Hi, small circuit-board shops keep telling us the same thing: tacking inner layers and prepreg together by hand before lamination is slow, and the layers shift. I'd like us to build them an automatic induction bonder that heats copper pads along two edges of the stack. Figure on 20 a year. Two shops want theirs this season, so nothing that waits months for tooling. We need to build it for about €20,000. We have the usual machine shop, sheet and welding work in house, and suppliers for castings, extrusions, mouldings, printing, springs, grinding, coatings and circuit boards.

Panels run from 300 x 250 to 762 x 610 mm, up to 10 mm thick and 14 kg. Pads are 8 x 30 mm, 20 mm inside both long edges, at 100, 200 and 300 mm either side of the middle; short panels simply have fewer. Four tooling slots for 5 mm pins lie on the centre lines, 10 mm in from the edges, and the pins must sit within 0.1 mm of true. Each pad follows its own temperature, pressed with an adjustable force up to 100 N, while up to 1,500 N holds the stack flat. A new panel width is set from the screen.

Heating takes 20 s, and so does swapping a panel by hand, but I want a panel every 30 s with one standing operator, loading at 850 to 1,100 mm. The front stays open, it must still earn its CE mark, and whatever carries the panel may not push anyone with more than 150 N. Floor space is 2.7 x 1.35 m and the limit is 550 kg. Supplies are 230 V single phase at no more than 950 W, air at 0.6 MPa, and two 50 mm fume hoses.

# The design

## What the panels fix

Pads 20 mm inside the long edges put the two bonding rows 210 to 570 mm apart. Along the edge their places never change. So only the row spacing needs a motor.

The load cases are a 14 kg stack on an extended support, 100 N on each of twelve pads, and 1,500 N over the stack.

## Swapping one panel while another bonds

| Layout | Result |
|---|---|
| One table | 29 s of machine time + 20 s of swapping = 49 s |
| In at the front, out at the rear | 980 + 1,320 + 980 = 3,280 mm long |
| Two tables side by side | two 775 mm arms = 1,550 mm wide |
| Two tables, one above the other | fits, and swapping overlaps the heating |

I take the last. Table faces lie at 970 and 934 mm. The gap between the tables is 21 mm, which passes a 10 mm stack and its 13 mm pins. Each table travels 960 mm.

A table needs only two end positions, so air does the job of a servo axis for less money. A 32 mm rodless cylinder at 0.16 MPa gives 804 mm² x 0.16 = 129 N. A preset of 0.2 MPa could reach 177 N at the regulator's upper limit, over the 150 N allowed. A spring-applied brake locks the table.

## An arm without a leg

The tables run on size 15 ball rails along two 15 mm side plates. These pass right through the cabinet, so the rear posts hold down the overhang. With both tables out and loaded (34 kg each, an estimate), each plate carries 340 N at 517 mm from its front bolts. Its 135 mm depth bends 340 x 517³ / (3 x 69,000 x 3.08 million) = 0.07 mm, without the give of the frame.

Aluminium also follows from the mass limit. In steel the two plates would add about 68 kg (2 x 6.6 litres x 5.15 kg) to a machine that I estimate at 493 kg.

Rails on both sides could jack each other. The near blocks therefore guide the table, and the far side floats 1 mm either way under shoulder screws.

## Twelve pads, two rows

Twelve separately placed heads would need twelve adjustments. Six on one beam at the pads' own pitch need one.

- **Row drive:** moving about 9 kg needs under 50 N. A Tr18x4 screw gives 400 N for 400 x 0.004 / (2π x 0.33) = 0.77 Nm, from a motor with 1.2 Nm of holding torque. Torque at 600 rpm is to be tested. Two angular contact bearings take the thrust.
- **Head force:** each stem rides on a spring of about 11.6 N/mm, preloaded 3 mm, with 8 mm of travel. That gives 35 to 128 N. Six heads at 100 N need 600 N; the 50 mm cylinder gives 1,178 N at 0.6 MPa.
- **Heat:** one shared generator can't follow twelve temperatures. Each head has its own 48 V board and a thermistor in its tip.
- **Tip:** a PTFE cup, which neither heats in the field nor sticks to resin.

The table has slots 44 mm wide under the rows, so the 38 mm heads never stand over its aluminium.

## Pressing from above, backing from below

A 63 mm cylinder presses the stack with 3,117 mm² x 0.6 = 1,870 N. Its plate is slotted for the heads and grooved for the pins.

Open slots leave the pads unsupported. A comb rises from below with twelve ferrite anvils that fill the slots and return the flux. It travels 65 mm to the upper table and 29 mm to the lower, within a 70 mm stroke. Presser and heads together push 1,870 + 12 x 128 = 3.4 kN; the lift gives 1.87 kN and its rod clamp holds another 2.5 kN.

## Pins on a true cross

Pins guided by the inlaid laminate strips could shift 0.3 mm: 0.1 mm of strip in its recess and 0.2 mm of collar in the strip. So the 6 mm ways are cut in the table itself, in one set-up, and the pins' ground shanks run there with 0.03 mm of play.

To free a finished stack, 24 pegs rise through the slots from a cylinder in the arm and lift it 21 mm off the upper table. One fixed unit serves both tables.

## Materials and processes at 20 a year

Nothing here needs a mould or a die.

| Pieces | Material | Process | What it asks of the shape |
|---|---|---|---|
| Frame | S235 hollow section | saw, drill, weld, powder | 5 mm shim packs take up weld scatter |
| Covers, nose, cheeks | DC01, 1.5 to 2.5 mm | laser, fold, powder | straight bends, notched corners |
| Side plates, comb, presser plate, tables | 6061-T6 | rout from plate | corners a cutter can reach |
| Decks, carriages, head beams | 6061-T6 | saw from bar, drill | plain rectangles |
| Bearing blocks, brackets | 6061-T6 | mill | two set-ups |
| Pin strips, anvil holders | phenolic laminate | skim, rout | flush with the table |
| Registration pins | 420 stainless | turn, harden, grind | relief behind the shank |
| Head cups; stems | PTFE; 303 stainless | turn | round bodies |
| Button pockets | PA12 | print | sloped hollow without tooling |
| Windows | PC, 4 mm | rout | 6 mm holes for M4 screws, for thermal growth |

Bought parts are rails, cylinders, motors, screws, bearings, ferrites, coils, valves, controls, screen and feet.

## Leads, hoses and ducts

Generators stay still on the side plates. Each head's leads hang in one free loop to a clamp above its generator. Slotted ducts carry supply and network cables to the rear electrical plate. Valves sit behind the front lower wall. Two 50 mm hose tails on the roof take the fumes.

## Build and service

1. Weld and coat the frame; fit feet, valve plate, electrical plate and floor.
2. Fit the lift, presser and rows.
3. Bolt in the side plates with their rails, then cylinders, extractor and tables.
4. Add generators, ducts and cables, then covers, door and roof.

Four screws free the front lower wall for the valves. The rear door lifts off by its handles. The mains switch stays on the frame when its cover comes off.

## Check against the brief

The model below still lacks the light curtain and the start buttons' place outside it. These, the extractor's push and the tables' impact hold up its release.

| Target | Verdict |
|---|---|
| Panel sizes, 10 mm thick | Met: rows 210 to 570 mm apart; the tightest passage is 618 mm, where a panel on the lower table runs between the upper table's brackets |
| 14 kg | Met: with both tables out and loaded, each side plate sees 340 x 517 / 45,600 = 3.9 MPa, against a yield of about 240 MPa |
| Pad pattern, 8 x 30 mm | Met: fixed pitch, 30 x 7 mm cores; heated area to be tested |
| Pins within 0.1 mm | To be tested; shank play is 0.03 mm |
| Own temperature per pad | To be tested |
| 100 N a pad | Met: springs reach 128 N, and a proportional regulator for each row adjusts the force |
| 1,500 N on the stack | Met: 1,870 N |
| Width from the screen | Partly missed: motors set the rows, but the pins are slid and locked by hand. For the buyer: is that enough, or should four more drives move the side pins? |
| 30 s a panel | To be tested: the machine needs 2.4 s exchange + 2.2 s closing + 20 s heat + 1.9 s opening = 26.5 s; the operator needs about 28 s, with both buttons held for 4.6 s of table and closing moves and 3.8 s of extractor travel, and 20 s of swapping |
| Loading height | Met: 934 and 970 mm |
| 150 N push | Missed at the extractor, which can push with 270 N if a 14 kg panel is missing; met on paper and to be tested for the tables' steady push: 129 N at the piston, 804 x 0.18 = 145 N at the regulator's upper limit, less seal friction. Missed if a table strikes someone: 34 kg at 0.4 m/s carries 34 x 0.4² / 2 = 2.7 J, which adds 27 N even over 100 mm, and 129 + 27 = 156 N. So the light curtain must stop the tables before they reach anyone, or they must run slower. The push and the 2.4 s exchange are to be tested |
| CE mark, open front | To be assessed: it needs the light curtain, a risk assessment and an EMC test of the generators |
| Floor space | Met by the machine: about 2.40 x 1.20 m; the loose foot pedal stands beside the arm. To be checked with the light curtain, which has 300 mm left in front of the arm and (1,350 - 775) / 2 = 287 mm beside it |
| 550 kg | Met on paper: rated 493 kg, from my group estimate; to be weighed |
| 230 V, 950 W | Met on paper and to be tested: 12 x 67 W plus about 85 W of controls would be 890 W before supply losses. At 90% efficiency that is 989 W, so each generator's controller caps it at 60 W: (720 + 85) / 0.9 = 894 W; the mains draw with relays and light curtain, and the 20 s heat, are to be tested |
| Air, fume hoses | Met: the forces above need 0.6 MPa at most; two 50 mm hose tails |
| 20 a year, short lead time | Met for tooling, as none is dedicated; delivery this season isn't shown until suppliers give dates for cylinders, coils and boards |
| €20,000 | Not costed: bought parts and shop hours must be priced before release; air-driven tables, fixed head pitch, sawn bar and folded sheet serve it |

Weak spots, of which I accept only the last:
- The open front has no light curtain. Two-hand control, limited force and brakes protect the operator, but the gaps between the tables and under the guard pane can still pinch. It needs one round the arm that stops the tables and every closing move, with the start buttons moved from the arm's side to outside it; its distance follows from the stopping time, to be measured.
- At full line pressure the extractor's cylinder would push with 480 N at the loading place. So it moves only while both start buttons are held, and the controller sets its air by the weight entered for the panel: 0.5 MPa, or 402 N, for 14 kg. Its own moving parts weigh about 13.5 kg, which leaves 402 - 132 - 137 = 133 N over the weight it lifts. A missing 14 kg panel would add 137 N to that push and make it 270 N, so it must also wait until the light curtain is clear; whether 133 N frees a stuck stack is to be tested.
- At full force the anvils may sink an estimated 0.15 to 0.26 mm below the table's face. The lift presses them against the table at 0.6 MPa before it is clamped; how much give that leaves has to be worked out, and the comb or lower deck made thicker if the stack doesn't stay flat.
- The tables' handles stand only 8 mm clear, so they are fingertip pulls for setting up.

design.py (build123d, millimetres) builds the pieces and their assembly, and ends with product, the parts list, where each made piece names the folder of its shop programs. Its other words: bodies: what moves as one, the first standing still; joins: how the copies of a body hold; joints: a tree, each at 0 in the pose drawn; stops: copies that meet at the end of a range; couples: gears, screws, belts and cables; springs: their two ends; cables: drawn only; order: each copy with the way it comes from, and how far; show: about six seconds of the product at work; beside: lies by the product; carries: the load of its use; yearly: how many are made in a year; spec: the ratings, loads, sizes and flows of such a product; drives: what moves each axis; tools: tool points with their payload; tolerances: datums, sizes and fits that matter, by piece. Part 1 of 5:

FILE: design.py
"""Induction bonder for multilayer circuit boards: two shuttle tables, two rows of six heads."""
import collections
import functools
import math

from build123d import *


UP, DOWN, FRONT, REAR, NEAR, FAR = (0, 0, 1), (0, 0, -1), (-1, 0, 0), (1, 0, 0), (0, -1, 0), (0, 1, 0)
CLEAR = {3: 3.4, 4: 4.5, 5: 5.5, 6: 6.6, 8: 9, 10: 11}  # ISO 273 clearance holes
COARSE = {3: 0.5, 4: 0.7, 5: 0.8, 6: 1, 8: 1.25, 10: 1.5, 16: 2}
COUNTERBORE = {8: (16, 5), 10: (20, 6)}  # for ISO 7380 heads
RIVET_NUT = {4: (6, 11), 5: (7, 13), 6: (9, 15)}  # hole and length
SHIM, SHIM_SIZE, SHIM_SLOT = 5, (35, 30), 9  # packs that take up the scatter of the welded frame
LEAD_IN = 0.5
LOCK_WASHER = {3: (5.5, 0.45), 4: (7, 0.5), 5: (9, 0.6), 6: (10, 0.7)}  # ribbed and dished, drawn pressed flat: outside and thickness


def pm(*sizes, about=0):
    """Each size to either side of a centre."""
    return tuple(about + side * size for size in sizes for side in (-1, 1))


# ---------------------------------------------------------------- cabinet
SHEET, GAP, COVER_HOLE = 1.5, 1, 6.5
LENGTH, HEIGHT, WAIST_Y, ROOF_Y = 1320, 1360, 570, 500
SKIRT_Z, LOW_KNEE_Z, SEAM_Z, HIGH_KNEE_Z = 180, 435, 777, 1095
MIDDLE_X = LENGTH / 2
WALL_Y, HEM = 468, 20
RETURN = WAIST_Y - WALL_Y - GAP
SLOPE = math.degrees(math.atan2(WAIST_Y - ROOF_Y, HEIGHT - HIGH_KNEE_Z))
COVER_SCREW_X, UPPER_SCREW_Z, LOWER_SCREW_Z = 606, (806, 1057), (475, 748)
WALL_SCREW_Z = (273, 676, 827, 1232)
ROOF_SHEET, ROOF_SCREW_X, ROOF_SCREW_Y = 2, (-460, 0, 460), 445
RIB, RIB_LENGTH, ROOF_RIB_X, FLOOR_RIB_X = 20, 800, (-450, 95), pm(200)
PANE, PANE_LAP, PANE_SCREW, PANE_HOLE, WINDOW_R = 4, 18, 10, 6, 10
LONG_WINDOW, LONG_WINDOW_AT, LONG_WINDOW_SCREWS = (1044, 220), (-13, 953), (-472, 0, 472)
TOP_WINDOW, TOP_WINDOW_AT, TOP_WINDOW_SCREWS = (676, 198), (172, 123), (-215, 215)
BAY_WINDOW, BAY_WINDOW_Z, BAY_WINDOW_SCREWS = (512, 250), 398, (-136, 136)
ENTRY_Y, ENTRY_Z, GUARD_Z, GUARD_SCREWS, GUARD_SCREW_Z = 315, 1192, 990, (-253, 0, 253), 1041
SCREEN, SCREEN_AT, SCREEN_STUDS = (246, 184), (-382, 131), (148, 70)
STOP_AT, BUTTON_HOLE = (-597, 175), 22.3
STUB_X, STUB_THREAD = 200, 48  # G1 1/2
TOWER_AT, TOWER_SCREWS, TOWER_D, LAMP, LAMP_RING, TOWER_FOOT = (1232, -390), 19, 70, 45, 16, 148
FILTER_AT, FILTER_SCREWS, FILTER_PORT, FILTER_ELBOW, HOSE_HOLE_AT = (360, 465), 36, 48, 36, (325, 368)
DOOR_DEPTH, DOOR_Y, DOOR_Z, DOOR_FLANGE, KEYHOLE = 100, 380, (235, 731), 44, (11.5, 11)
DOOR_HANDLE_Z, DOOR_HANDLE_SCREWS = 560, 60
MAIN_SWITCH_AT, MAIN_SWITCH_SCREWS, WIRING_ROOM = (-565, 635), 62, 50
SWITCH_PANEL, SWITCH_PANEL_GAP = (100, 190, -20), 1.5  # width, height, and its middle below the switch
GROMMET_HOLE, KNOCK_OUT = 20, (22, 2.5)
STUD_FLANGE, STUD_HOLE = (6.5, 0.8), 6  # ISO 13918, M5

# ---------------------------------------------------------------- frame
TUBE, WALL, TUBE_R = 60, 3, 5
POST_X, POST_Y = (SHEET + TUBE / 2, LENGTH - SHEET - TUBE / 2), 435
CAP, POST_TOP = 6, 1355
POST_FOOT = SKIRT_Z + CAP
FRAME_TOP = HEIGHT - SHEET
ROOF_Z = FRAME_TOP + ROOF_SHEET
BASE_Z, WAIST_Z, SHOULDER_Z = POST_FOOT + TUBE / 2, 760, 1235
LONG_TUBE, CROSS_TUBE = POST_X[1] - POST_X[0] - TUBE, 2 * POST_Y - TUBE
ROOF_TUBE = (40, 20)
LEG_D, LEG_Z, LEG_THREAD, LEG_INSET, FOOT_D, FOOT_HEIGHT = 48, 85, 50, 20, 110, 34
FLOOR_SCREW_X, PLATE_SCREW_Y = (-500, 0, 500), 300
BRACKET_WEB, BRACKET_WIDTH, BRACKET_FLANGE = 18, 30, 32
REST, REST_INSET = (45, 60), 8
PLATE, PLATE_Y, PLATE_Z = 2, 380, (196, 780)

# ---------------------------------------------------------------- loading arm
SIDE_PLATE, SPACER, SIDE_TOP = 15, 15, 1005
SIDE_OUT = POST_Y - TUBE / 2 - SHIM - SPACER
SIDE_IN = SIDE_OUT - SIDE_PLATE
SIDE_BOLT_Z, SLEEVE_D, SLEEVE_FLANGE, SLEEVE_CHAMFER = (875, 1005), 18, (26, 6), 2
CHEEK = 2.5  # stiff enough to lean on
ARM_Y, ARM_TIP, ARM_TOP, ARM_BOTTOM, ARM_ROOT = SIDE_OUT + CHEEK, -980, 1015, 745, -2
NOSE_KNEE_Z, NOSE_FOOT_X, NOSE_LIP_Z, NOSE_SCREW = 878, -930, 975, (355, 940)
LIP_Y, LIP_Z = ENTRY_Y, 982  # 10 a side round a 610 panel
CHEEK_SCREW_X, CHEEK_SCREW_Z = (-821, -469, -117), 923
POCKET, POCKET_X, POCKET_Z, POCKET_DEPTH, POCKET_BACK, POCKET_STUD = 100, (-810, -254), 810, 30, (44, 38), 60
POCKET_TILT = math.degrees(math.atan2(POCKET_DEPTH, POCKET / 2 + POCKET_BACK[1]))
SOCKET_AT, SOCKET_SCREWS = (-72, 782), 18
TIE, TIE_WIDTH, TIE_DEPTH, TIE_SCREW = 3, 90, 45, (22, 32)
NOSE_TIE_Z, NOSE_TIE_DEPTH, FLOOR_TIE_Z = 925, 20, 751
DAMPER_X, DAMPER_Y, DAMPER_D, DAMPER_BLOCK, DAMPER_SCREWS = -927, 292, 12, (12, 26), 7

# ---------------------------------------------------------------- tables
BOND_X, STROKE = 475, 960
LOAD_X = BOND_X - STROKE
TABLE_Z = (970, 934)
TABLE, TABLE_Y, TABLE_X = 15, 325, (-405, 470)
HEAD_X, SLOT = (-300, -200, -100, 100, 200, 300), 44
ROW_MIN, ROW_MAX, ROW_Y = 105, 285, 240
SLOT_Y, SLOT_LENGTH = (ROW_MIN + ROW_MAX) / 2, ROW_MAX - ROW_MIN + SLOT
STRIP, STRIP_LENGTH, STRIP_WIDTH, CENTRE_PLATE = 6, 295, 56, 180
STRIP_SLOT, STRIP_SCREWS, CENTRE_SCREWS, PIN_AT = (30, 280), ((14, 18), (281, -18)), ((-70, 18), (70, -18)), 55
FIXTURE_X, FIXTURE_Y = (-167, 260), (95, 245)
PIN_D, PIN_HEIGHT, PIN_TAPER, PIN_ROOT, PIN_COLLAR, COLLAR_SLOT = 5, 13, 2, 0.8, 9.8, 10.2  # full size through a 10 mm stack
PIN_SINK, PIN_SHANK, PIN_PLAY, PIN_NUT, NUT_CHANNEL = 1, (6, 2.5), 0.03, (8, 4), (8.2, 4.5)  # DIN 557 square nut
CROSS_SLOT_END = 270  # keeps the side pins inside the lips and the upper table's brackets
PIN_KEY, PIN_SOCKET, PIN_PILOT = 2, 2.5, 3.5
HANDLE_X, HANDLE_Y, EDGE_SCREW_Z = 450, (10, 90), -10.5
RAIL, BLOCK_HEIGHT, BLOCK_SCREWS, BLOCK_THREAD, RAIL_SEAT = 15, 28, 13, 6, 9.7  # size 15 ball rail
RAIL_X, RAIL_PITCH, RAIL_END = (-800, 790), 60, 15
RAIL_BED = (RAIL + 0.5, 2)  # milled into the side plates, with the rail against its lower shoulder
RAIL_Y = SIDE_IN + RAIL_BED[1]
RAIL_HOLE_X = tuple(range(RAIL_X[0] + RAIL_END, RAIL_X[1], RAIL_PITCH))
RAIL_SCREW_X = RAIL_HOLE_X[::2]  # the light load needs only every second hole
BRACKET_X, BRACKET_LEG, BRACKET_LEDGE, TABLE_SCREW = 250, 11, (35, 16), (12, 316)
FLOAT_SCREW, FLOAT_HEAD, FLOAT_PLAY, TABLE_FLOAT = (6, 10, 9.5), (10, 4.5), 0.05, 1  # ISO 7379: shoulder, its length, thread length
HEAD_PLAY = 0.2  # under the head of a shoulder screw
RAIL_Z = tuple(z - TABLE - BRACKET_LEDGE[1] / 2 for z in TABLE_Z)
BARREL, BARREL_END, SADDLE, TONGUE_Z, BARREL_SCREWS, BARREL_SLIP = 52, 50, 150, 64, (573, 593), 2
LINK, LINK_X, LINK_SCREW_X, LINK_SCREW_Y, TONGUE_SCREWS = 8, 625, (415, 450), 305, 20
BARREL_X, BARREL_Y = LOAD_X + LINK_X + STROKE / 2, SIDE_IN - BARREL / 2
LINK_SLOT, LINK_GAP = FLOAT_SCREW[0] + 0.3, (FLOAT_SCREW[1] - LINK) / 2
BARREL_Z = (TABLE_Z[0] + LINK + LINK_GAP + TONGUE_Z, TABLE_Z[1] - TABLE - LINK - LINK_GAP - TONGUE_Z)

# ---------------------------------------------------------------- rows, heads, presser, anvils, extractor
BRIDGE_X, PAD, PAD_SCREW_Y, ROW_RAIL_Y = 130, (30, 10), (105, 285), (60, 330)
ROW_RAIL_HOLES = tuple(range(ROW_RAIL_Y[0] + RAIL_END, ROW_RAIL_Y[1], RAIL_PITCH))
ROW_RAIL_SCREWS = ROW_RAIL_HOLES[::2]
BRIDGE_BOTTOM, BRIDGE_TOP = SHOULDER_Z - TUBE / 2, SHOULDER_Z + TUBE / 2
CARRIAGE_PLATE, DECK, CARRIAGE, DECK_SIZE, DECK_SCREW_Y = 15, 30, (550, 80), (480, 90), 28
PAD_Z = BRIDGE_BOTTOM - SHIM - PAD[1]
CARRIAGE_Z = PAD_Z - BLOCK_HEIGHT
DECK_Z = (BRIDGE_BOTTOM - SHIM, WAIST_Z + TUBE / 2 + SHIM)
ROD_D, ROD_PLAY, ROD_THREAD, SHORT_ROD, LONG_ROD, ROW_ROD_X, DECK_ROD_X = 20, 0.08, 20, 160, 245, 250, 200
BUSH_D, BUSH_PRESS, BUSH_LENGTH, BUSH_FLANGE = 28, 0.06, 41, (34, 4)
ROW_BOLTS, DECK_BOLTS, PISTON_HOLE, PISTON_THREAD = 46.5 / 2, 56.5 / 2, 24, 10  # ISO 21287, bores 50 and 63
BEAM, BEAM_LENGTH, BEAM_Z, BEAM_STROKE = 30, 740, 1098, 80
TIP_Z, CUP_D, CUP_HEIGHT, CUP_BORE, CUP_FLOOR, CUP_SCREW_Z = 1000, 38, 50, 33, 1.5, 24
CORE, WINDOW = (30, 7, 15), (3.5, 10, 10)  # E30/15/7
TIP_SENSOR, TIP_SENSOR_BACK, TIP_SENSOR_X = 3, (5, 1), sum(WINDOW[:2]) / 2
STEM_D, STEM_PLAY, STEM_COLLAR, STEM_THREAD, HEAD_TRAVEL, STEM_FLAT, LEAD_HOLE = 8, 0.08, 10, 10.5, 8, 3.2, (11, 8)
SPRING_D, SPRING_WIRE, SPRING_SEAT, SPRING_FREE, SPRING_COILS = 14.5, 2, (15, 12), 33, 7
SPRING_FITTED = BEAM_Z - BEAM + SPRING_SEAT[1] - TIP_Z - CUP_HEIGHT
GUIDE_SCREW_Z = 12
LEAD_D, LEAD_CLAMP, LEAD_CLAMP_SCREWS, LEAD_CLAMP_TOP = 3.2, (50, 30, 12), 18, 1105
LEAD_ROOT, LEAD_BEND, LEAD_LEAN = 9.8, 20, 30  # where a head's leads enter their potting, and the radius and angle by which they turn outward in it
POTTING_Z = CUP_HEIGHT - LEAD_BEND * math.sin(math.radians(LEAD_LEAN))
SCREW_Z, DRIVE_BASE, DRIVE_BASE_Y, DRIVE_SCREWS = 1310, 10, (-415, 25), (20, (-372, -160))
AXIS_HEIGHT = SCREW_Z - BRIDGE_TOP - DRIVE_BASE
MOTOR_Y, MOTOR_PLATE, MOTOR_BOLTS, MOTOR_PILOT = 20, 10, 47.14 / 2, 38.1  # NEMA 23
FIXED_Y, LOOSE_Y, BLOCK, BLOCK_FOOT_SCREW, CAP_SCREW, BEARING_CAP = -42, -415, 25, 12, 23, 4
DOWEL, DOWEL_X, DOWEL_SINK, DOWEL_DEPTH = (6, 20), 22, 1, 15  # ISO 2338
BEARING = (12, 32, 10)  # 7201 and 6201
BEARING_SEAT, MOTOR_SEAT, END_JOURNAL = BEARING[1] + 0.02, MOTOR_PILOT + 0.1, BEARING[0] + 0.01  # two slip fits, and k5
NIP, FLOAT = 0.2, 2  # the thrust pair stands proud for its cap to clamp; the end bearing floats off its shoulder
SEAT_DEPTH = 2 * BEARING[2] - NIP
SCREW_D, LEAD, NUT_D, NUT_LENGTH, NUT_FLANGE, NUT_CIRCLE = 18, 4, 28, 35, (48, 12), 38  # Tr18x4, whose 13.5 root takes the journals
NUT_BRACKET, NUT_PLAY, NUT_LEG_SCREWS, NUT_Y = 20, 1, (68, 84), -25
BUFFER_D, BUFFER_X, SENSOR_X, SENSOR_SCREWS = 12, -22, 20, (12, 26)
BUFFER_Y = (NUT_Y - ROW_MIN + (NUT_BRACKET + BUFFER_D) / 2, NUT_Y - ROW_MAX - (NUT_BRACKET + BUFFER_D) / 2)
SENSOR_Y = NUT_Y - ROW_MAX - NUT_BRACKET / 2 - GAP
PRESSER, PRESSER_SIZE, PRESSER_STROKE, PIN_GROOVE = 15, (730, 632), 70, (8, PIN_HEIGHT + 0.5)
PRESSER_BAR, PRESSER_SCREWS = (480, 60, 30), ((60, 160), 20)
COMB, COMB_Z, COMB_SPINE, LIFT_STROKE = 40, 890, 70, 70
ANVIL_WIDTH, ANVIL_SCREW, FERRITE = 40, 102.5, (30, 188, 5)
PEG_D, PEG_HEIGHT, PEG_THREAD, PEG_X, PEG_Y = 30, 37, 18, (100, 300), (110, 190, 270)
EXTRACTOR, EXTRACTOR_SPINE, EXTRACTOR_FINGER, EXTRACTOR_STROKE = 10, 60, 36, 75
EXTRACTOR_BORE, EXTRACTOR_BODY, EXTRACTOR_ROD, EXTRACTOR_BOLTS = 32, (45, 108), (16, 115), 17
EXTRACTOR_Z = FLOOR_TIE_Z + TIE + EXTRACTOR_ROD[1]
ROD_SCREW, ROD_SCREW_HEAD, ROD_HOLE, ROD_RECESS = (10, 6, 11), (16, 3.8), 12.5, 19  # DIN 923 M8: shoulder, its length, thread length
ROD_RECESS_DEPTH = EXTRACTOR - ROD_SCREW[1] + HEAD_PLAY
GUIDE, GUIDE_X, GUIDE_Z, GUIDE_END_SCREW_Z, GUIDE_WINDOW = 15, -63, (750, 865), (790, 845), (30, 275, 802)
GUIDE_RAIL_Y, GUIDE_RAIL, GUIDE_RAIL_HOLES, GUIDE_BLOCK_Z = 80, 140, (10, 70, 130), 782
YOKE, YOKE_WIDTH, YOKE_SCREW_Y = 15, 200, (30, 80)

# ---------------------------------------------------------------- generators, air and electrics
BOX, BOX_Z, BOX_TAB, BOX_BASE, BOX_WEB, BOX_SCREW_Z = (95, 115, 55), 943, (25, 65), 8, 3, 5
BOARD, BOARD_SCREWS, FAN_SCREWS, FAN_THREAD = (90, 104, 1.6), (41, 46), 16, 3.9
SUPPLY_PLUG_X, NETWORK_PLUG_X, COIL_PLUG_X, FAN_PLUG_AT, PLUG_HEIGHT = -22, 18, -10, (30, 36), 4
UPRIGHT, UPRIGHT_SCREW_X, UPRIGHT_SCREW_Z = 80, 28, (805, 1000)
REGULATOR_SCREW, HEAD_REGULATOR_AT = 42, (15, 920)
REGULATORS_AT, DUMP_VALVE_AT, ISLAND_AT, AIR_HOLES_AT = ((45, 470), (-10, 470)), (125, 450), (-140, 430), ((-185, 300), (-95, 300), (-260, 640))
LIFT_REGULATOR_AT, TABLE_REGULATOR_AT = (-285, 470), (-340, 470)
LINE_PRESSURE, TABLE_PRESSURE = (0.6, 0.7), (0.16, 0.18)
DUMP_VALVE_SCREW, ISLAND_WIDTH, ISLAND_SCREW, VALVE_PITCH, VALVE_PORTS = 52, 164, 90, 18, (28, 40)
DIN_Z, DIN_LENGTH, DIN_SCREW_Y, WIRE_HOLES_AT = (610, 390), 680, (-300, 0, 300), ((-330, 500), (330, 500), (-280, 500), (280, 500), (60, 500))
EARTH_AT, POST_EARTH_Z, REAR_EARTH_Z, DOOR_EARTH_Y = (-230, 440), 420, 480, -330
EARTH_FLANGE, LUG, LUG_BARREL, EARTH_LOOPS = (12, 2), 0.8, (-18, 2.7), (70, 60, 90, 150)
DUCT, DUCT_PITCH, DUCT_SLOT, DUCT_LENGTH, RISER = (40, 50), 12.5, 6.5, 1175, 350
TAPE, WAIST_TAPE, LIGHT_TAPE = 1, 38, 12  # thickness and widths; the foam lets long plastic pieces grow on the steel
PEDAL_AT, PEDAL_TURN = (-370, -587), 40
# Units on the top-hat rails: rail, place along it, width, height, depth
DIN_UNITS = {"Breaker": (0, 290, 36, 85, 75), "Mains filter": (0, 235, 50, 100, 80), "Contactor": (0, 175, 45, 80, 90), "Power supply 48 V": (0, 75, 125, 124, 127),
             "Power supply 24 V": (0, -25, 40, 125, 115), "Safety relay": (0, -85, 23, 100, 115), "Two-hand relay": (0, -115, 23, 100, 115), "Terminal row": (0, -220, 160, 55, 50),
             "PLC": (1, 230, 150, 100, 75), "Network switch": (1, 70, 80, 135, 105), "Stepper driver": (1, (-80, -160), 35, 118, 80)}


# ================================================================ modelling helpers
def spots(way, xs=0, ys=0, zs=0):
    """Places on a grid, each with its z axis along way."""
    each = lambda v: v if isinstance(v, (tuple, list)) else (v,)
    across = (0, 1, 0) if way[0] else (1, 0, 0)
    return [Location(Plane((x, y, z), x_dir=across, z_dir=way)) for x in each(xs) for y in each(ys) for z in each(zs)]


def points(way, pairs, z=0):
    return [place for x, y in pairs for place in spots(way, x, y, z)]


def on(frames, places):
    """The places, repeated in each of the frames."""
    listed = lambda v: v if isinstance(v, (tuple, list)) else [v]
    return [frame * place for frame in listed(frames) for place in listed(places)]


def holes(places, d, depth, mode=Mode.SUBTRACT):
    with Locations(*places):
        Cylinder(d / 2, depth, align=(Align.CENTER, Align.CENTER, Align.MAX), mode=mode)


def sunk_holes(places, m, depth):
    """Clearance holes with an ISO 10642 countersink."""
    holes(places, CLEAR[m], depth)
    with Locations(*places):
        Cone(CLEAR[m] / 2, 1.12 * m, 1.12 * m - CLEAR[m] / 2, align=(Align.CENTER, Align.CENTER, Align.MAX), mode=Mode.SUBTRACT)


def seats(places, d, depth):
    """Bores with a lead-in chamfer."""
    holes(places, d, depth)
    with Locations(*places):
        Cone(d / 2, d / 2 + LEAD_IN, LEAD_IN, align=(Align.CENTER, Align.CENTER, Align.MAX), mode=Mode.SUBTRACT)


def rivet_holes(places, m, depth=WALL):
    """Their chamfers take the small heads of rivet nuts flush."""
    seats(places, RIVET_NUT[m][0], depth)


def rod_holes(face, rod_x, depth):
    """For the screws of a piston rod and two guide rods, with the play that lets the rods be set to their bushes."""
    for places, m in (([face], PISTON_THREAD), (on(face, spots(UP, pm(rod_x))), 8)):
        holes(places, CLEAR[m], depth)
        holes(places, *COUNTERBORE[m])


def stud_holes(places, depth):
    holes(places, STUD_HOLE, depth)
    holes(places, STUD_FLANGE[0] + 1, STUD_FLANGE[1] + 0.2)


def blind_taps(places, m, depth):
    """Tapped to depth and drilled four pitches further."""
    holes(places, m, depth)
    holes(places, round(m - COARSE[m] + 0.01, 1), depth + 4 * COARSE[m])


def block(xs, ys, zs, mode=Mode.ADD):
    with Locations((sum(xs) / 2, sum(ys) / 2, sum(zs) / 2)):
        Box(abs(xs[1] - xs[0]), abs(ys[1] - ys[0]), abs(zs[1] - zs[0]), mode=mode)


def rod(d, z0, z1, x=0, y=0, mode=Mode.ADD):
    holes([Pos(x, y, max(z0, z1))], d, abs(z1 - z0), mode)


def outline(corners, plane=Plane.XY, radius=0):
    """A closed polygon; a corner (u, v, r) has a radius of its own."""
    with BuildSketch(plane) as sketch:
        area = sum(a[0] * b[1] - a[1] * b[0] for a, b in zip(corners, [*corners[1:], corners[0]]))
        Polygon(*[c[:2] for c in (corners if area > 0 else corners[::-1])], align=None)
        for u, v, *own in corners:
            if r := own[0] if own else radius:
                fillet(sketch.vertices().sort_by_distance((u, v, 0))[0], r)
    return sketch.sketch


def turned(profile, mode=Mode.ADD):
    """Revolves (diameter, z) corners about Z; a corner (diameter, z, r) is rounded."""
    revolve(outline([(d / 2, *rest) for d, *rest in profile], Plane.XZ), Axis.Z, mode=mode)


def folded(line, plane, t=SHEET):
    """The section of a folded sheet: one face follows line, the metal lies to its left, inner radii are t."""
    ways = [(Vector(b) - Vector(a)).normalized() for a, b in zip(line, line[1:])]
    face, back = [], []
    for p, before, after in zip(line, [ways[0], *ways], [*ways, ways[-1]]):
        q = Vector(p) + Vector(0, 0, 1).cross(before + after) * t / (1 + before.dot(after))
        turn = round(before.cross(after).Z, 6)
        face.append((*p, 2 * t if turn > 0 else t if turn else 0))
        back.append((q.X, q.Y, t if turn > 0 else 2 * t if turn else 0))
    return outline(face + back[::-1], plane)


def flange(face, at, toward, width, angle, leg, t=SHEET):
    """Folds a leg up from the edge at that point of a sheet lying on face; gives the leg's own face, with y along the leg."""
    edge = face * Pos(*at) * Rot(Z=toward - 90)
    root = (edge * Pos(0, 0, t / 2) * Rot(X=90)) * Face.make_rect(width, t)
    revolve(root, Axis((edge * Pos(0, 0, 2 * t)).position, Plane(edge).x_dir), angle)
    face = edge * Pos(0, 0, 2 * t) * Rot(X=angle) * Pos(0, 0, -2 * t)
    with Locations(face):
        Box(width, leg, t, align=(Align.CENTER, Align.MIN, Align.MIN))
    return face


def tray(length, width, end_depth, side_depth, t):
    """A sheet with four flanges and open, notched corners."""
    x, y = length / 2 - 2 * t, width / 2 - 2 * t
    block(pm(x), pm(y - t), (0, t))
    block(pm(x - t), pm(y), (0, t))
    for side in (-1, 1):
        flange(Pos(), (side * x, 0), 90 - side * 90, 2 * (y - t), 90, end_depth - 2 * t, t)
        flange(Pos(), (0, side * y), side * 90, 2 * (x - t), 90, side_depth - 2 * t, t)


def opening(place, size, radius=WINDOW_R):
    with BuildSketch(place) as cut:
        RectangleRounded(*size, radius)
    extrude(cut.sketch, amount=3 * SHEET, both=True, mode=Mode.SUBTRACT)


def slots(places, length, width, depth):
    """Round-ended, each along its own x, from centre to centre."""
    for place in places:
        with BuildSketch(place) as slot:
            SlotCenterToCenter(length, width)
        extrude(slot.sketch, amount=-depth, mode=Mode.SUBTRACT)


def tube(length, size=(TUBE, TUBE), plane=Plane.YZ):
    with BuildSketch(plane) as section:
        RectangleRounded(*size, TUBE_R)
        RectangleRounded(size[0] - 2 * WALL, size[1] - 2 * WALL, TUBE_R - WALL, mode=Mode.SUBTRACT)
    extrude(section.sketch, amount=length / 2, both=True)


def head_slots(depth):
    slots(on(spots(UP, HEAD_X, pm(SLOT_Y)), Rot(Z=90)), SLOT_LENGTH - SLOT, SLOT, depth)


# ================================================================ patterns that two pieces share
def pane_screws(size, along):
    return spots(UP, along, pm(size[1] / 2 + PANE_SCREW)) + spots(UP, pm(size[0] / 2 + PANE_SCREW))


# A side cover's origin lies on its outer face, at the seam and mid-length; the z of these frames points outward.
COVER_FACE = Pos(0, 0, -SEAM_Z) * Rot(X=90)
COVER_SLOPE = Pos(0, 0, HIGH_KNEE_Z - SEAM_Z) * Rot(X=90 - SLOPE)
FRONT_FACE = Location(Plane((0, 0, 0), x_dir=NEAR, z_dir=FRONT))
LONG_PANE_AT, TOP_PANE_AT = COVER_FACE * Pos(*LONG_WINDOW_AT), COVER_SLOPE * Pos(*TOP_WINDOW_AT)
BAY_PANE_AT, GUARD_AT = FRONT_FACE * Pos(0, BAY_WINDOW_Z), FRONT_FACE * Pos(0, ENTRY_Z)
LONG_PANE_SCREWS, TOP_PANE_SCREWS = pane_screws(LONG_WINDOW, LONG_WINDOW_SCREWS), pane_screws(TOP_WINDOW, TOP_WINDOW_SCREWS)
BAY_PANE_SCREWS = pane_screws(BAY_WINDOW, BAY_WINDOW_SCREWS)
GUARD_PANE_SCREWS = spots(UP, GUARD_SCREWS, PANE_SCREW) + spots(UP, pm(ENTRY_Y + PANE_SCREW), GUARD_SCREW_Z - ENTRY_Z)
SCREEN_FACE, STOP_FACE = COVER_SLOPE * Pos(*SCREEN_AT), COVER_SLOPE * Pos(*STOP_AT)
SCREEN_LUGS = spots(UP, pm(SCREEN_STUDS[0]), pm(SCREEN_STUDS[1]))
MAIN_SWITCH_FACE, MAIN_SWITCH_LUGS = COVER_FACE * Pos(*MAIN_SWITCH_AT), spots(UP, 0, pm(MAIN_SWITCH_SCREWS))
MAINS_ENTRY = spots(NEAR, 26, -54, 19)[0]  # M20x1.5, in the switch's underside
FILTER_FACE, FILTER_LUGS = FRONT_FACE * Pos(-FILTER_AT[0], FILTER_AT[1]), spots(UP, pm(FILTER_SCREWS), -16)
TOWER_LUGS = spots(DOWN, pm(TOWER_SCREWS), pm(TOWER_SCREWS))
POCKET_FACES = [Pos(x, -ARM_Y, POCKET_Z) * Rot(X=90) for x in POCKET_X]
POCKET_LUGS = spots(UP, pm(POCKET_STUD))
BUTTON_FACE = Pos(0, -POCKET / 2, -CHEEK) * Rot(X=-POCKET_TILT) * Pos(0, 42)
SOCKET_FACE, SOCKET_LUGS = Pos(SOCKET_AT[0], -ARM_Y, SOCKET_AT[1]) * Rot(X=90), spots(UP, pm(SOCKET_SCREWS))
STRIPS = [Rot(Z=turn) * Pos(GAP + (STRIP_WIDTH if turn % 180 else CENTRE_PLATE) / 2) for turn in (0, 90, 180, 270)]
INSERT_SCREWS = on(STRIPS, points(UP, STRIP_SCREWS)) + points(UP, CENTRE_SCREWS)
TABLE_SCREWS, FLOAT_SCREWS = [spots(UP, pm(TABLE_SCREW[0], about=-BRACKET_X) + pm(TABLE_SCREW[0], about=BRACKET_X), y) for y in pm(TABLE_SCREW[1])]
FLOAT_SEAT = TABLE - FLOAT_SCREW[1]
BLOCK_HOLES = spots(UP, pm(BLOCK_SCREWS), pm(BLOCK_SCREWS))
NOSE_TIE = Location(Plane((ARM_TIP + SHEET, 0, NOSE_TIE_Z), x_dir=FAR, z_dir=REAR))
FLOOR_TIE = Pos(LOAD_X, 0, FLOOR_TIE_Z) * Rot(Z=90)
TIE_SCREWS = [*spots(FRONT, SIDE_IN - TIE, pm(TIE_SCREW[0]), TIE_SCREW[1]), *spots(REAR, TIE - SIDE_IN, pm(TIE_SCREW[0]), TIE_SCREW[1])]
BARREL_HOLES, BARREL_FRONT = pm(*BARREL_SCREWS), [-x for x in BARREL_SCREWS]
DAMPER_Z = TABLE_Z[0] - TABLE / 2
PAD_SCREWS = spots(DOWN, 0, [-y for y in PAD_SCREW_Y])
CLAMP_LUGS = spots(UP, pm(LEAD_CLAMP_SCREWS))
CLAMPS = spots(NEAR, HEAD_X, -SIDE_OUT, LEAD_CLAMP_TOP - LEAD_CLAMP[1] / 2)
GUIDE_RAILS = on(spots(UP, pm(GUIDE_RAIL_Y), GUIDE_Z[0]), Rot(Z=90))  # on the extractor's beam, seen from the front
GUIDE_BLOCKS = on(GUIDE_RAILS, Pos(GUIDE_BLOCK_Z - GUIDE_Z[0]))
YOKE_SCREWS = spots(UP, GUIDE_X - BLOCK_HEIGHT - YOKE / 2, pm(*YOKE_SCREW_Y), EXTRACTOR)
EXTRACTOR_FEET, PEG_SCREWS = spots(DOWN, pm(EXTRACTOR_BOLTS), pm(EXTRACTOR_BOLTS)), spots(DOWN, pm(*PEG_X), pm(*PEG_Y))
DOOR_HANDLE_LUGS = spots(UP, 0, pm(DOOR_HANDLE_SCREWS))
BOX_X = tuple(BOND_X + x for x in HEAD_X)
BOX_TABS = spots(UP, BOX_TAB[0], pm(BOX_TAB[1]))
BLOCK_FEET_Y = (MOTOR_Y - MOTOR_PLATE / 2, FIXED_Y - BLOCK / 2, LOOSE_Y + BLOCK / 2)
DOWELS = on(spots(UP, 0, BLOCK_FEET_Y[1:]), spots(UP, pm(DOWEL_X)))
PRESSER_HOLES = spots(UP, pm(*PRESSER_SCREWS[0]), pm(PRESSER_SCREWS[1]))
ANVIL_PLACES = spots(UP, HEAD_X, pm(SLOT_Y))
ANVIL_SCREWS = spots(UP, 0, pm(ANVIL_SCREW))
REGULATOR_LUGS, DUMP_VALVE_LUGS, ISLAND_LUGS = spots(UP, 0, pm(REGULATOR_SCREW)), spots(UP, 0, pm(DUMP_VALVE_SCREW)), spots(UP, pm(ISLAND_SCREW))
VALVES = [VALVE_PITCH * (k - 4) for k in range(9)]
plate_face = lambda y, z: Pos(-y, z)  # on the valve plate, seen from the front
NUT_SCREWS = [Rot(Z=60 * k) * Pos(NUT_CIRCLE / 2) for k in range(6)]
# Where rivet nuts sit, each on its own piece
POST_NUTS = spots(FRONT, -TUBE / 2, 0, [z - (POST_FOOT + POST_TOP) / 2 for z in WALL_SCREW_Z])
FLOOR_NUTS, ROOF_NUTS = spots(UP, FLOOR_SCREW_X, 0, TUBE / 2), spots(UP, ROOF_SCREW_X, 0, ROOF_TUBE[1] / 2)
SHOULDER_NUTS = spots(FAR, pm(UPRIGHT_SCREW_X, about=BOND_X - MIDDLE_X), TUBE / 2)
REAR_NUTS, FRONT_NUTS = spots(REAR, TUBE / 2, pm(PLATE_SCREW_Y)), spots(FRONT, -TUBE / 2, pm(PLATE_SCREW_Y))
DECK_NUTS, DRIVE_NUTS = spots(DOWN, 0, pm(DECK_SCREW_Y), -TUBE / 2), spots(UP, pm(DRIVE_SCREWS[0]), DRIVE_SCREWS[1], TUBE / 2)
PAD_NUTS = spots(DOWN, 0, pm(*PAD_SCREW_Y), -TUBE / 2)
NOSE_NUTS, DIN_NUTS = spots(DOWN, pm(NOSE_SCREW[0]), NOSE_SCREW[1] - NOSE_TIE_Z), spots(UP, DIN_SCREW_Y, DIN_Z)
PLATE_REGULATORS = [plate_face(*at) for at in (*REGULATORS_AT, LIFT_REGULATOR_AT, TABLE_REGULATOR_AT)]
VALVE_NUTS = on(PLATE_REGULATORS, REGULATOR_LUGS) + on(plate_face(*DUMP_VALVE_AT), DUMP_VALVE_LUGS) + on(plate_face(*ISLAND_AT), ISLAND_LUGS)


# ================================================================ frame
def make_post():
    middle = (POST_FOOT + POST_TOP) / 2
    with BuildPart() as post:
        tube(POST_TOP - POST_FOOT, plane=Plane.XY)
        rivet_holes(POST_NUTS, 5)
        holes(spots(NEAR, 0, -TUBE / 2, [z - middle for z in SIDE_BOLT_Z]), SLEEVE_D, TUBE)
    return post.part


SLEEVE_PROFILE = [(0, -TUBE), (SLEEVE_D - 2 * SLEEVE_CHAMFER, -TUBE), (SLEEVE_D, SLEEVE_CHAMFER - TUBE), (SLEEVE_D, 0), (SLEEVE_FLANGE[0], 0), SLEEVE_FLANGE, (0, SLEEVE_FLANGE[1])]


def make_post_sleeve():
    """It keeps a side bolt from crushing the post: welded round its flange, and in its chamfer, where the bead is dressed flush."""
    with BuildPart() as sleeve:
        turned(SLEEVE_PROFILE)
        rod(CLEAR[8], -TUBE, SLEEVE_FLANGE[1], mode=Mode.SUBTRACT)
    return sleeve.part


def make_long_tube():
    with BuildPart() as rail:
        tube(LONG_TUBE)
        rivet_holes(FLOOR_NUTS, 5)
    return rail.part


def make_shoulder_tube():
    with BuildPart() as rail:
        tube(LONG_TUBE)
        rivet_holes(SHOULDER_NUTS, 6)
    return rail.part


def make_end_tube():
    with BuildPart() as rail:
        tube(CROSS_TUBE, plane=Plane.XZ)
        rivet_holes(FRONT_NUTS + REAR_NUTS, 5)
    return rail.part


def make_bridge_tube():
    with BuildPart() as rail:
        tube(CROSS_TUBE, plane=Plane.XZ)
        rivet_holes(DECK_NUTS + DRIVE_NUTS + PAD_NUTS, 6)
    return rail.part


def make_roof_tube():
    with BuildPart() as rail:
        tube(LONG_TUBE, ROOF_TUBE)
        rivet_holes(ROOF_NUTS, 5)
    return rail.part


def make_post_cap():
    with BuildPart() as cap:
        with BuildSketch():
            with Locations((LEG_INSET / 2, 0)):
                RectangleRounded(TUBE + LEG_INSET, TUBE, TUBE_R)
            with Locations((LEG_INSET, 0)):
                Circle(9, mode=Mode.SUBTRACT)
        extrude(amount=CAP)
    return cap.part


def make_leg():
    height = SKIRT_Z - LEG_Z
    with BuildPart() as leg:
        turned([(0, 0), (LEG_D - 4, 0), (LEG_D, 2), (LEG_D, height), (0, height)])
        rod(14, 0, height, mode=Mode.SUBTRACT)
        rod(16, 0, LEG_THREAD, mode=Mode.SUBTRACT)
    return leg.part


def make_cover_bracket():
    """Its origin is where the cover's screw enters."""
    reach = WAIST_Y - SHEET - POST_Y - TUBE / 2
    with BuildPart() as bracket:
        extrude(folded([(-BRACKET_WEB, reach), (-BRACKET_WEB, 0), (BRACKET_FLANGE - BRACKET_WEB, 0)], Plane.XY, WALL), amount=BRACKET_WIDTH / 2, both=True)
        rivet_holes(spots(NEAR), 5)
    return bracket.part


def make_switch_bracket():
    """Welded to a rear post, it lies flush in the cover's cut-out, so that the mains wiring stays put when the cover comes off."""
    width, height, middle = SWITCH_PANEL
    reach = WAIST_Y - POST_Y - TUBE / 2
    with BuildPart() as bracket:
        extrude(folded([(width / 2, 0), (-width / 2, 0), (-width / 2, -reach)], Plane.XZ.offset(-middle), CHEEK), amount=height / 2, both=True)
        holes(MAIN_SWITCH_LUGS, CLEAR[4], CHEEK)
        holes(spots(UP), GROMMET_HOLE, CHEEK)
    return bracket.part


def make_rail_pad():
    """The rail's seat is z = 0; two shim packs set it level under its bridge tube."""
    with BuildPart() as pad:
        block(pm(PAD[0] / 2), [-y for y in ROW_RAIL_Y], (0, PAD[1]))
        holes(spots(DOWN, 0, [-y for y in ROW_RAIL_SCREWS]), 4, PAD[1])
        sunk_holes(PAD_SCREWS, 6, PAD[1])
    return pad.part


# ================================================================ covers
UPPER_LINE = [(RETURN, HEIGHT - SEAM_Z), (WAIST_Y - ROOF_Y, HEIGHT - SEAM_Z), (0, HIGH_KNEE_Z - SEAM_Z), (0, GAP / 2), (HEM, GAP / 2)]
LOWER_LINE = [(HEM, -GAP / 2), (0, -GAP / 2), (0, LOW_KNEE_Z - SEAM_Z), (WAIST_Y - ROOF_Y, SKIRT_Z - SEAM_Z), (RETURN, SKIRT_Z - SEAM_Z)]


def side_cover(line, screw_z):
    extrude(folded(line, Plane.YZ), amount=MIDDLE_X - SHEET, both=True)
    holes(on(COVER_FACE, spots(UP, pm(COVER_SCREW_X), screw_z)), COVER_HOLE, SHEET)


def window(place, size, screws):
    opening(place, size)
    holes(on(place, screws), CLEAR[4], SHEET)


def make_near_upper_cover():
    with BuildPart() as cover:
        side_cover(UPPER_LINE, UPPER_SCREW_Z)
        window(LONG_PANE_AT, LONG_WINDOW, LONG_PANE_SCREWS)
        window(TOP_PANE_AT, TOP_WINDOW, TOP_PANE_SCREWS)
        opening(SCREEN_FACE, SCREEN, 1)
        holes([STOP_FACE], BUTTON_HOLE, SHEET)
    return cover.part


def make_far_upper_cover():
    with BuildPart() as cover:
        side_cover(UPPER_LINE, UPPER_SCREW_Z)
        window(LONG_PANE_AT, LONG_WINDOW, LONG_PANE_SCREWS)
    return cover.part


def make_near_lower_cover():
    with BuildPart() as cover:
        side_cover(LOWER_LINE, LOWER_SCREW_Z)
    return cover.part


def make_far_lower_cover():
    with BuildPart() as cover:
        side_cover(LOWER_LINE, LOWER_SCREW_Z)
        opening(MAIN_SWITCH_FACE * Pos(0, SWITCH_PANEL[2]), [side + 2 * SWITCH_PANEL_GAP for side in SWITCH_PANEL[:2]], 2)
    return cover.part


def cover_cap(corners):
    with BuildPart() as cap:
        extrude(outline(corners, Plane.YZ, 2 * SHEET), amount=SHEET / 2, both=True)
    return cap.part


def make_upper_cap():
    return cover_cap([(*UPPER_LINE[0], 0), *UPPER_LINE[1:4], (RETURN, GAP / 2, 0)])


def make_lower_cap():
    return cover_cap([(RETURN, -GAP / 2, 0), *LOWER_LINE[1:4], (*LOWER_LINE[4], 0)])


def make_cover_rest():
    """Welded to a cover's cap, it lies over a bracket and reaches past the cover's centre of gravity."""
    with BuildPart() as rest:
        with BuildSketch(), Locations((0, REST_INSET + REST[1] / 2)):
            RectangleRounded(*REST, 3)
        extrude(amount=WALL)
    return rest.part


def end_wall(bottom, screw_z):
    extrude(folded([(HEM, HEIGHT), (0, HEIGHT), (0, bottom)], Plane.XZ), amount=WALL_Y, both=True)
    holes(spots(FRONT, 0, pm(POST_Y), screw_z), COVER_HOLE, SHEET)


def make_front_upper_wall():
    notch, shoulder = ARM_Y + GAP / 2, SIDE_TOP + 3
    half = [(notch, SEAM_Z, 0), (notch, shoulder, 2), (ENTRY_Y, shoulder, 2), (ENTRY_Y, ENTRY_Z, WINDOW_R)]
    with BuildPart() as wall:
        end_wall(SEAM_Z + GAP / 2, WALL_SCREW_Z[2:])
        extrude(outline(half + [(-y, z, r) for y, z, r in half[::-1]], Plane.YZ), amount=SHEET, mode=Mode.SUBTRACT)
        holes(on(GUARD_AT, GUARD_PANE_SCREWS), CLEAR[4], SHEET)
    return wall.part


def make_front_lower_wall():
    """Notched round the arm, it comes off by its own four screws and bares the valves."""
    notch, top = ARM_Y + GAP / 2, SEAM_Z - GAP / 2
    half = [(WALL_Y, SKIRT_Z), (WALL_Y, top), (notch, top), (notch, ARM_BOTTOM - GAP, 1)]
    with BuildPart() as wall:
        extrude(outline(half + [(-y, *rest) for y, *rest in half[::-1]], Plane.YZ), amount=SHEET)
        holes(spots(FRONT, 0, pm(POST_Y), WALL_SCREW_Z[:2]), COVER_HOLE, SHEET)
        window(BAY_PANE_AT, BAY_WINDOW, BAY_PANE_SCREWS)
        holes(on(FILTER_FACE, FILTER_LUGS), CLEAR[4], SHEET)
        holes(spots(FRONT, 0, *HOSE_HOLE_AT), GROMMET_HOLE, SHEET)
    return wall.part


def make_rear_wall():
    with BuildPart() as wall:
        end_wall(SKIRT_Z, WALL_SCREW_Z)
        opening(FRONT_FACE * Pos(0, sum(DOOR_Z) / 2), (2 * (DOOR_Y - HEM), DOOR_Z[1] - DOOR_Z[0] - 2 * HEM))
        holes(spots(FRONT, 0, pm(PLATE_SCREW_Y), (BASE_Z, WAIST_Z)), COVER_HOLE, SHEET)
    return wall.part


def make_door():
    """It hangs by two keyholes on its slackened upper screws, and is lifted off by its handles."""
    low, high = DOOR_Z
    line = [(-SHEET, high + DOOR_FLANGE), (-SHEET, high), (-DOOR_DEPTH, high), (-DOOR_DEPTH, low), (-SHEET, low), (-SHEET, low - DOOR_FLANGE)]
    with BuildPart() as door:
        extrude(folded(line, Plane.XZ), amount=DOOR_Y - SHEET, both=True)
        holes(spots(FRONT, -SHEET, pm(PLATE_SCREW_Y), BASE_Z), COVER_HOLE, SHEET)
        slots(on(spots(FRONT, -SHEET, pm(PLATE_SCREW_Y), WAIST_Z - KEYHOLE[1] / 2), Rot(Z=90)), KEYHOLE[1], COVER_HOLE, SHEET)
        holes(spots(FRONT, -SHEET, pm(PLATE_SCREW_Y), WAIST_Z - KEYHOLE[1]), KEYHOLE[0], SHEET)
        with BuildSketch(Plane.YZ.offset(-DOOR_DEPTH)):
            with Locations((0, low + 55), (0, high - 55)), GridLocations(130, 14, 5, 3):
                SlotOverall(100, 5)
        extrude(amount=SHEET, mode=Mode.SUBTRACT)
    return door.part


def make_door_cap():
    low, high = DOOR_Z
    with BuildPart() as cap:
        extrude(outline([(0, low, 0), (0, high, 0), (-DOOR_DEPTH, high), (-DOOR_DEPTH, low)], Plane.XZ, 2 * SHEET), amount=SHEET / 2, both=True)
        holes(on(spots(NEAR, -DOOR_DEPTH / 2, -SHEET / 2, DOOR_HANDLE_Z), DOOR_HANDLE_LUGS), CLEAR[5], SHEET)
    return cap.part


def make_roof():
    tower = Pos(TOWER_AT[0] - MIDDLE_X, TOWER_AT[1], -ROOF_SHEET)
    with BuildPart() as roof:
        block(pm(MIDDLE_X - HEM - GAP), pm(WALL_Y), (-ROOF_SHEET, 0))
        holes(spots(UP, ROOF_SCREW_X, pm(ROOF_SCREW_Y)), COVER_HOLE, ROOF_SHEET)
        holes(spots(UP, pm(STUB_X, about=BOND_X - MIDDLE_X)), STUB_THREAD + 0.5, ROOF_SHEET)
        holes(on(tower, TOWER_LUGS), CLEAR[4], ROOF_SHEET)
        holes(on(tower, spots(DOWN)), GROMMET_HOLE, ROOF_SHEET)
    return roof.part


def make_rib():
    """An angle, spot welded under the roof or the floor."""
    with BuildPart() as rib:
        extrude(folded([(RIB, 0), (0, 0), (0, -RIB)], Plane.XZ, ROOF_SHEET), amount=RIB_LENGTH / 2, both=True)
    return rib.part


def make_floor():
    x = LONG_TUBE / 2 - PLATE - 4
    with BuildPart() as floor:
        extrude(folded([(-x, HEM), (-x, 0), (x, 0), (x, HEM)], Plane.XZ), amount=POST_Y + HEM, both=True)
        holes(spots(DOWN, FLOOR_SCREW_X, pm(POST_Y)), COVER_HOLE, SHEET)
    return floor.part


def pane(xs, ys, screws):
    """Its holes leave it room to swell with warmth."""
    with BuildPart() as glass:
        extrude(outline([(xs[0], ys[0]), (xs[1], ys[0]), (xs[1], ys[1]), (xs[0], ys[1])], radius=5), amount=-PANE)
        holes(screws, PANE_HOLE, PANE)
    return glass.part


def lapped(size):
    return [pm(side / 2 + PANE_LAP) for side in size]


def make_long_pane():
    return pane(*lapped(LONG_WINDOW), LONG_PANE_SCREWS)


def make_top_pane():
    return pane(*lapped(TOP_WINDOW), TOP_PANE_SCREWS)


def make_bay_pane():
    return pane(*lapped(BAY_WINDOW), BAY_PANE_SCREWS)


def make_guard_pane():
    return pane(pm(ENTRY_Y + PANE_LAP), (GUARD_Z - ENTRY_Z, PANE_LAP), GUARD_PANE_SCREWS)


def service_plate():
    """Seen from outside: x across, y up, its face on z = 0."""
    block(pm(PLATE_Y), PLATE_Z, (-PLATE, 0))
    holes(spots(UP, pm(PLATE_SCREW_Y), (BASE_Z, WAIST_Z)), COVER_HOLE, PLATE)


def make_valve_plate():
    with BuildPart() as plate:
        service_plate()
        rivet_holes(VALVE_NUTS, 4, PLATE)
        holes([plate_face(*at) for at in AIR_HOLES_AT], 40, PLATE)
    return plate.part


def make_electrical_plate():
    with BuildPart() as plate:
        service_plate()
        rivet_holes(DIN_NUTS, 4, PLATE)
        holes(points(UP, WIRE_HOLES_AT), 40, PLATE)
        holes([Pos(*EARTH_AT)], 5, PLATE)
    return plate.part

# ================================================================ loading arm
def side_plate(side):
    """Tooling plate with two rail beds in its inner face; a tongue over each generator carries its lead clamp.
    Each rail's threads are drilled through that rail. The drawer cylinder is screwed fast at the front, and bolted through slots at the rear, which take up the scatter of its length."""
    bottom, low, box_top, lug_top, tip = WAIST_Z + TUBE / 2, 870, 1020, 1075, ARM_TIP + 8
    front, rear, lug = 2 * SHEET, LENGTH - 2 * SHEET, (LOAD_X + GUIDE_X - 15, LOAD_X + 60)
    tongues = [corner for x in BOX_X[::-1] for left, right in [pm(LEAD_CLAMP[0] / 2, about=x)] for corner in ((right, box_top), (right, LEAD_CLAMP_TOP), (left, LEAD_CLAMP_TOP), (left, box_top))]
    corners = [(tip, low), (lug[0], low), (lug[0], 768), (lug[1], 768), (lug[1], low), (-175, low), (front, bottom), (rear, bottom), (rear, lug_top), (1160, lug_top),
               (1160, 890), (830, 890), (830, box_top), *tongues, (80, box_top), (80, lug_top), (front, lug_top), (front, SIDE_TOP), (tip, SIDE_TOP)]
    inner = lambda xs, zs: spots((0, -side, 0), xs, side * SIDE_IN, zs)
    outer = lambda xs, zs: spots((0, side, 0), xs, side * SIDE_OUT, zs)
    ties = [place.position for place in on([NOSE_TIE, FLOOR_TIE], TIE_SCREWS[:2])]
    with BuildPart() as plate:
        extrude(outline(corners, Plane.XZ.offset(-side * (SIDE_IN + SIDE_PLATE / 2)), 6), amount=SIDE_PLATE / 2, both=True)
        slots(inner(sum(RAIL_X) / 2, [z + (RAIL_BED[0] - RAIL) / 2 for z in RAIL_Z]), RAIL_X[1] - RAIL_X[0], *RAIL_BED)
        holes(inner(RAIL_SCREW_X, RAIL_Z) + inner([x - side * BOX_TAB[0] for x in BOX_X], pm(BOX_TAB[1], about=BOX_Z)), 4, SIDE_PLATE)
        holes(on(outer(BOX_X, CLAMPS[0].position.Z), CLAMP_LUGS), 4, SIDE_PLATE)
        holes(inner(CHEEK_SCREW_X, CHEEK_SCREW_Z), 5, SIDE_PLATE)
        slots(inner([BARREL_X + x for x in BARREL_SCREWS], BARREL_Z[side < 0]), 2 * BARREL_SLIP, CLEAR[6], SIDE_PLATE)
        holes(inner([BARREL_X + x for x in BARREL_FRONT], BARREL_Z[side < 0]) + inner(pm(UPRIGHT_SCREW_X, about=BOND_X), UPRIGHT_SCREW_Z) + [inner(p.X, p.Z)[0] for p in ties], 6, SIDE_PLATE)
        holes(inner(POST_X, SIDE_BOLT_Z), 8, SIDE_PLATE)
        sunk_holes(outer(LOAD_X + GUIDE_X + GUIDE / 2, GUIDE_END_SCREW_Z), 6, SIDE_PLATE)
        if side > 0:
            sunk_holes(outer(DAMPER_X, pm(DAMPER_SCREWS, about=DAMPER_Z)), 5, SIDE_PLATE)
    return plate.part


def make_side_plate():
    return side_plate(-1)


def make_far_side_plate():
    return side_plate(1)


def make_spacer():
    reach = (SIDE_BOLT_Z[1] - SIDE_BOLT_Z[0]) / 2
    with BuildPart() as spacer:
        block(pm(25), pm(reach + 20), (-SPACER, 0))
        holes(spots(UP, 0, pm(reach)), CLEAR[8], SPACER)
    return spacer.part


def make_tie():
    with BuildPart() as tie:
        tray(2 * SIDE_IN, TIE_WIDTH, TIE_DEPTH, TIE_DEPTH, TIE)
        holes(TIE_SCREWS, CLEAR[6], TIE)
        holes(EXTRACTOR_FEET, CLEAR[6], TIE)
    return tie.part


def make_nose_tie():
    """Its long flanges stay under the nose's lip, out of the way of a hand in front of the table."""
    with BuildPart() as tie:
        tray(2 * SIDE_IN, TIE_WIDTH, TIE_DEPTH, NOSE_TIE_DEPTH, TIE)
        holes(TIE_SCREWS, CLEAR[6], TIE)
        rivet_holes(NOSE_NUTS, 5, TIE)
    return tie.part


def make_damper_block():
    """The damper's axis is z; x runs to the far side plate."""
    thick, height = DAMPER_BLOCK
    with BuildPart() as holder:
        block((-height / 2, SIDE_IN - DAMPER_Y), pm(height / 2), pm(thick / 2))
        holes(spots(UP, 0, 0, thick / 2), DAMPER_D, thick)
        blind_taps(spots(REAR, SIDE_IN - DAMPER_Y, pm(DAMPER_SCREWS)), 5, 12)
    return holder.part


def cheek(side):
    line = [(-LIP_Y, LIP_Z), (-LIP_Y, ARM_TOP), (-ARM_Y, ARM_TOP), (-ARM_Y, ARM_BOTTOM + GAP)]
    tip = ARM_TIP + 2
    extrude(folded(line if side < 0 else [(-y, z) for y, z in line[::-1]], Plane.YZ.offset(tip), CHEEK), amount=ARM_ROOT - tip, dir=REAR)
    extrude(outline([(tip, NOSE_KNEE_Z), (tip, ARM_BOTTOM), (NOSE_FOOT_X + 2, ARM_BOTTOM)], Plane.XZ), amount=ARM_Y, both=True, mode=Mode.SUBTRACT)
    holes(spots((0, side, 0), CHEEK_SCREW_X, side * ARM_Y, CHEEK_SCREW_Z), COVER_HOLE, CHEEK)


def make_near_cheek():
    with BuildPart() as cover:
        cheek(-1)
        for face in POCKET_FACES:
            opening(face, (POCKET, POCKET), 1)
        holes(on(SOCKET_FACE, SOCKET_LUGS), CLEAR[4], CHEEK)
        holes([SOCKET_FACE], GROMMET_HOLE, CHEEK)
    return cover.part


def make_far_cheek():
    with BuildPart() as cover:
        cheek(1)
    return cover.part


def make_nose():
    """The arm's floor, folded up into the sloped nose with its two ears."""
    half, r = SIDE_OUT - GAP / 2, 2 * SHEET
    rise, run = NOSE_KNEE_Z - ARM_BOTTOM, NOSE_FOOT_X - ARM_TIP
    angle = math.degrees(math.atan2(rise, run))
    foot, knee = r * math.tan(math.radians(angle / 2)), r * math.tan(math.radians(45 - angle / 2))
    start, end = NOSE_FOOT_X + foot, SHEET - r
    slope_leg, upright_leg = math.hypot(rise, run) - foot - knee, NOSE_LIP_Z - NOSE_KNEE_Z - knee - r
    with BuildPart() as nose:
        block((start, end), pm(half - r - SHEET), (0, SHEET))
        block((start + 10, end - 10), pm(half - r), (0, SHEET))
        for side in (-1, 1):
            flange(Pos(), ((start + end) / 2, side * (half - r)), side * 90, end - start - 20, 90, 12 - r)
        flange(Pos(), (end, 0), 0, 2 * (half - r - SHEET), 90, 28 - r)
        slope = flange(Pos(), (start, 0), 180, 2 * (half - r - SHEET), angle, slope_leg)
        with Locations(slope):
            block(pm(half), (r, slope_leg), (0, SHEET))
        upright = flange(slope, (0, slope_leg), 90, 2 * half, 90 - angle, upright_leg)
        flange(upright, (0, upright_leg), 90, 2 * (LIP_Y - r), 90, HEM - r)
        with Locations(upright):
            for side in (-1, 1):
                block((side * LIP_Y, side * half), (upright_leg, ARM_TOP - NOSE_KNEE_Z - knee), (0, SHEET))
                block((side * (LIP_Y - r), side * LIP_Y), (upright_leg - r, upright_leg), (0, SHEET), Mode.SUBTRACT)
        holes(spots(FRONT, ARM_TIP, pm(NOSE_SCREW[0]), NOSE_SCREW[1] - ARM_BOTTOM) + spots(REAR, SHEET, pm(PLATE_SCREW_Y), WAIST_Z - ARM_BOTTOM), COVER_HOLE, SHEET)
    return nose.part


def pocket_wedge():
    """The hollow of a button pocket: a sloped back, flared sides and a short roof."""
    half = POCKET / 2
    apex = Vector(POCKET_BACK[0] / 2, POCKET_BACK[1], -POCKET_DEPTH)
    with BuildPart() as wedge:
        extrude(outline([(-half, 0), (half, 0), (apex.Y, apex.Z)], Plane.YZ), amount=half, both=True)
        for side in (-1, 1):
            split(bisect_by=Plane((side * half, 0, 0), z_dir=(side * apex.Z, 0, half - apex.X)), keep=Keep.TOP)
    return wedge.part


def make_button_pocket():
    wall, half = 3, POCKET / 2
    with BuildPart() as pocket:
        add(offset(pocket_wedge(), wall, kind=Kind.INTERSECTION, mode=Mode.PRIVATE))
        block(pm(POCKET_STUD + 8), (-half - 2, half + 7), (-POCKET_DEPTH - 2 * wall, 0), Mode.INTERSECT)
        block(pm(POCKET_STUD + 8), (-half - 2, half + 7), (-wall, 0))
        add(pocket_wedge(), mode=Mode.SUBTRACT)
        stud_holes(POCKET_LUGS, wall)
        holes([Pos(0, 0, CHEEK) * BUTTON_FACE], BUTTON_HOLE, 2 * wall)
    return pocket.part


# ================================================================ tables
def make_table():
    """The near runners are its datum; on the far ones it floats across, so that the rails never jack each other."""
    groove_end = CENTRE_PLATE / 2 + STRIP_LENGTH + 12
    with BuildPart() as table:
        extrude(outline([(x, y) for x, y in zip((*TABLE_X, *TABLE_X[::-1]), (-TABLE_Y, -TABLE_Y, TABLE_Y, TABLE_Y))], radius=3), amount=-TABLE)
        head_slots(TABLE)
        with BuildSketch():
            with Locations((groove_end - 450, 0)):
                RectangleRounded(900, STRIP_WIDTH + 0.2, 10.5)
            Rectangle(STRIP_WIDTH + 0.2, 2 * TABLE_Y)
        extrude(amount=-STRIP, mode=Mode.SUBTRACT)
        for strip, end in zip(STRIPS, 2 * (STRIP_SLOT[1], CROSS_SLOT_END)):  # the pins' ways lie on a true cross, each over a channel for the nut
            way, length = strip * Pos((STRIP_SLOT[0] + end) / 2), end - STRIP_SLOT[0]
            slots([way], length, PIN_SHANK[0], TABLE)
            slots([way * Pos(0, 0, NUT_CHANNEL[1] - TABLE)], length + PIN_NUT[0], *NUT_CHANNEL)
        holes(INSERT_SCREWS, 4, TABLE)
        holes(spots(UP, LINK_SCREW_X, pm(LINK_SCREW_Y)) + spots(UP, FIXTURE_X, pm(*FIXTURE_Y)), 5, TABLE)
        blind_taps(spots(FRONT, TABLE_X[0], 0, EDGE_SCREW_Z), 4, 12)
        sunk_holes(TABLE_SCREWS, 5, TABLE)
        for width, depth in ((FLOAT_SCREW[0] + FLOAT_PLAY, TABLE), (FLOAT_HEAD[0] + 1, FLOAT_SEAT + HEAD_PLAY)):
            slots(on(FLOAT_SCREWS, Rot(Z=90)), 2 * TABLE_FLOAT, width, depth)
        sunk_holes(spots(DOWN, HANDLE_X, HANDLE_Y, -TABLE), 4, TABLE)
    return table.part


def make_pin_strip():
    with BuildPart() as strip:
        block((0, STRIP_LENGTH), pm(STRIP_WIDTH / 2), (-STRIP, 0))
        slots([Pos(sum(STRIP_SLOT) / 2)], STRIP_SLOT[1] - STRIP_SLOT[0], COLLAR_SLOT, STRIP)
        sunk_holes(points(UP, STRIP_SCREWS), 4, STRIP)
    return strip.part
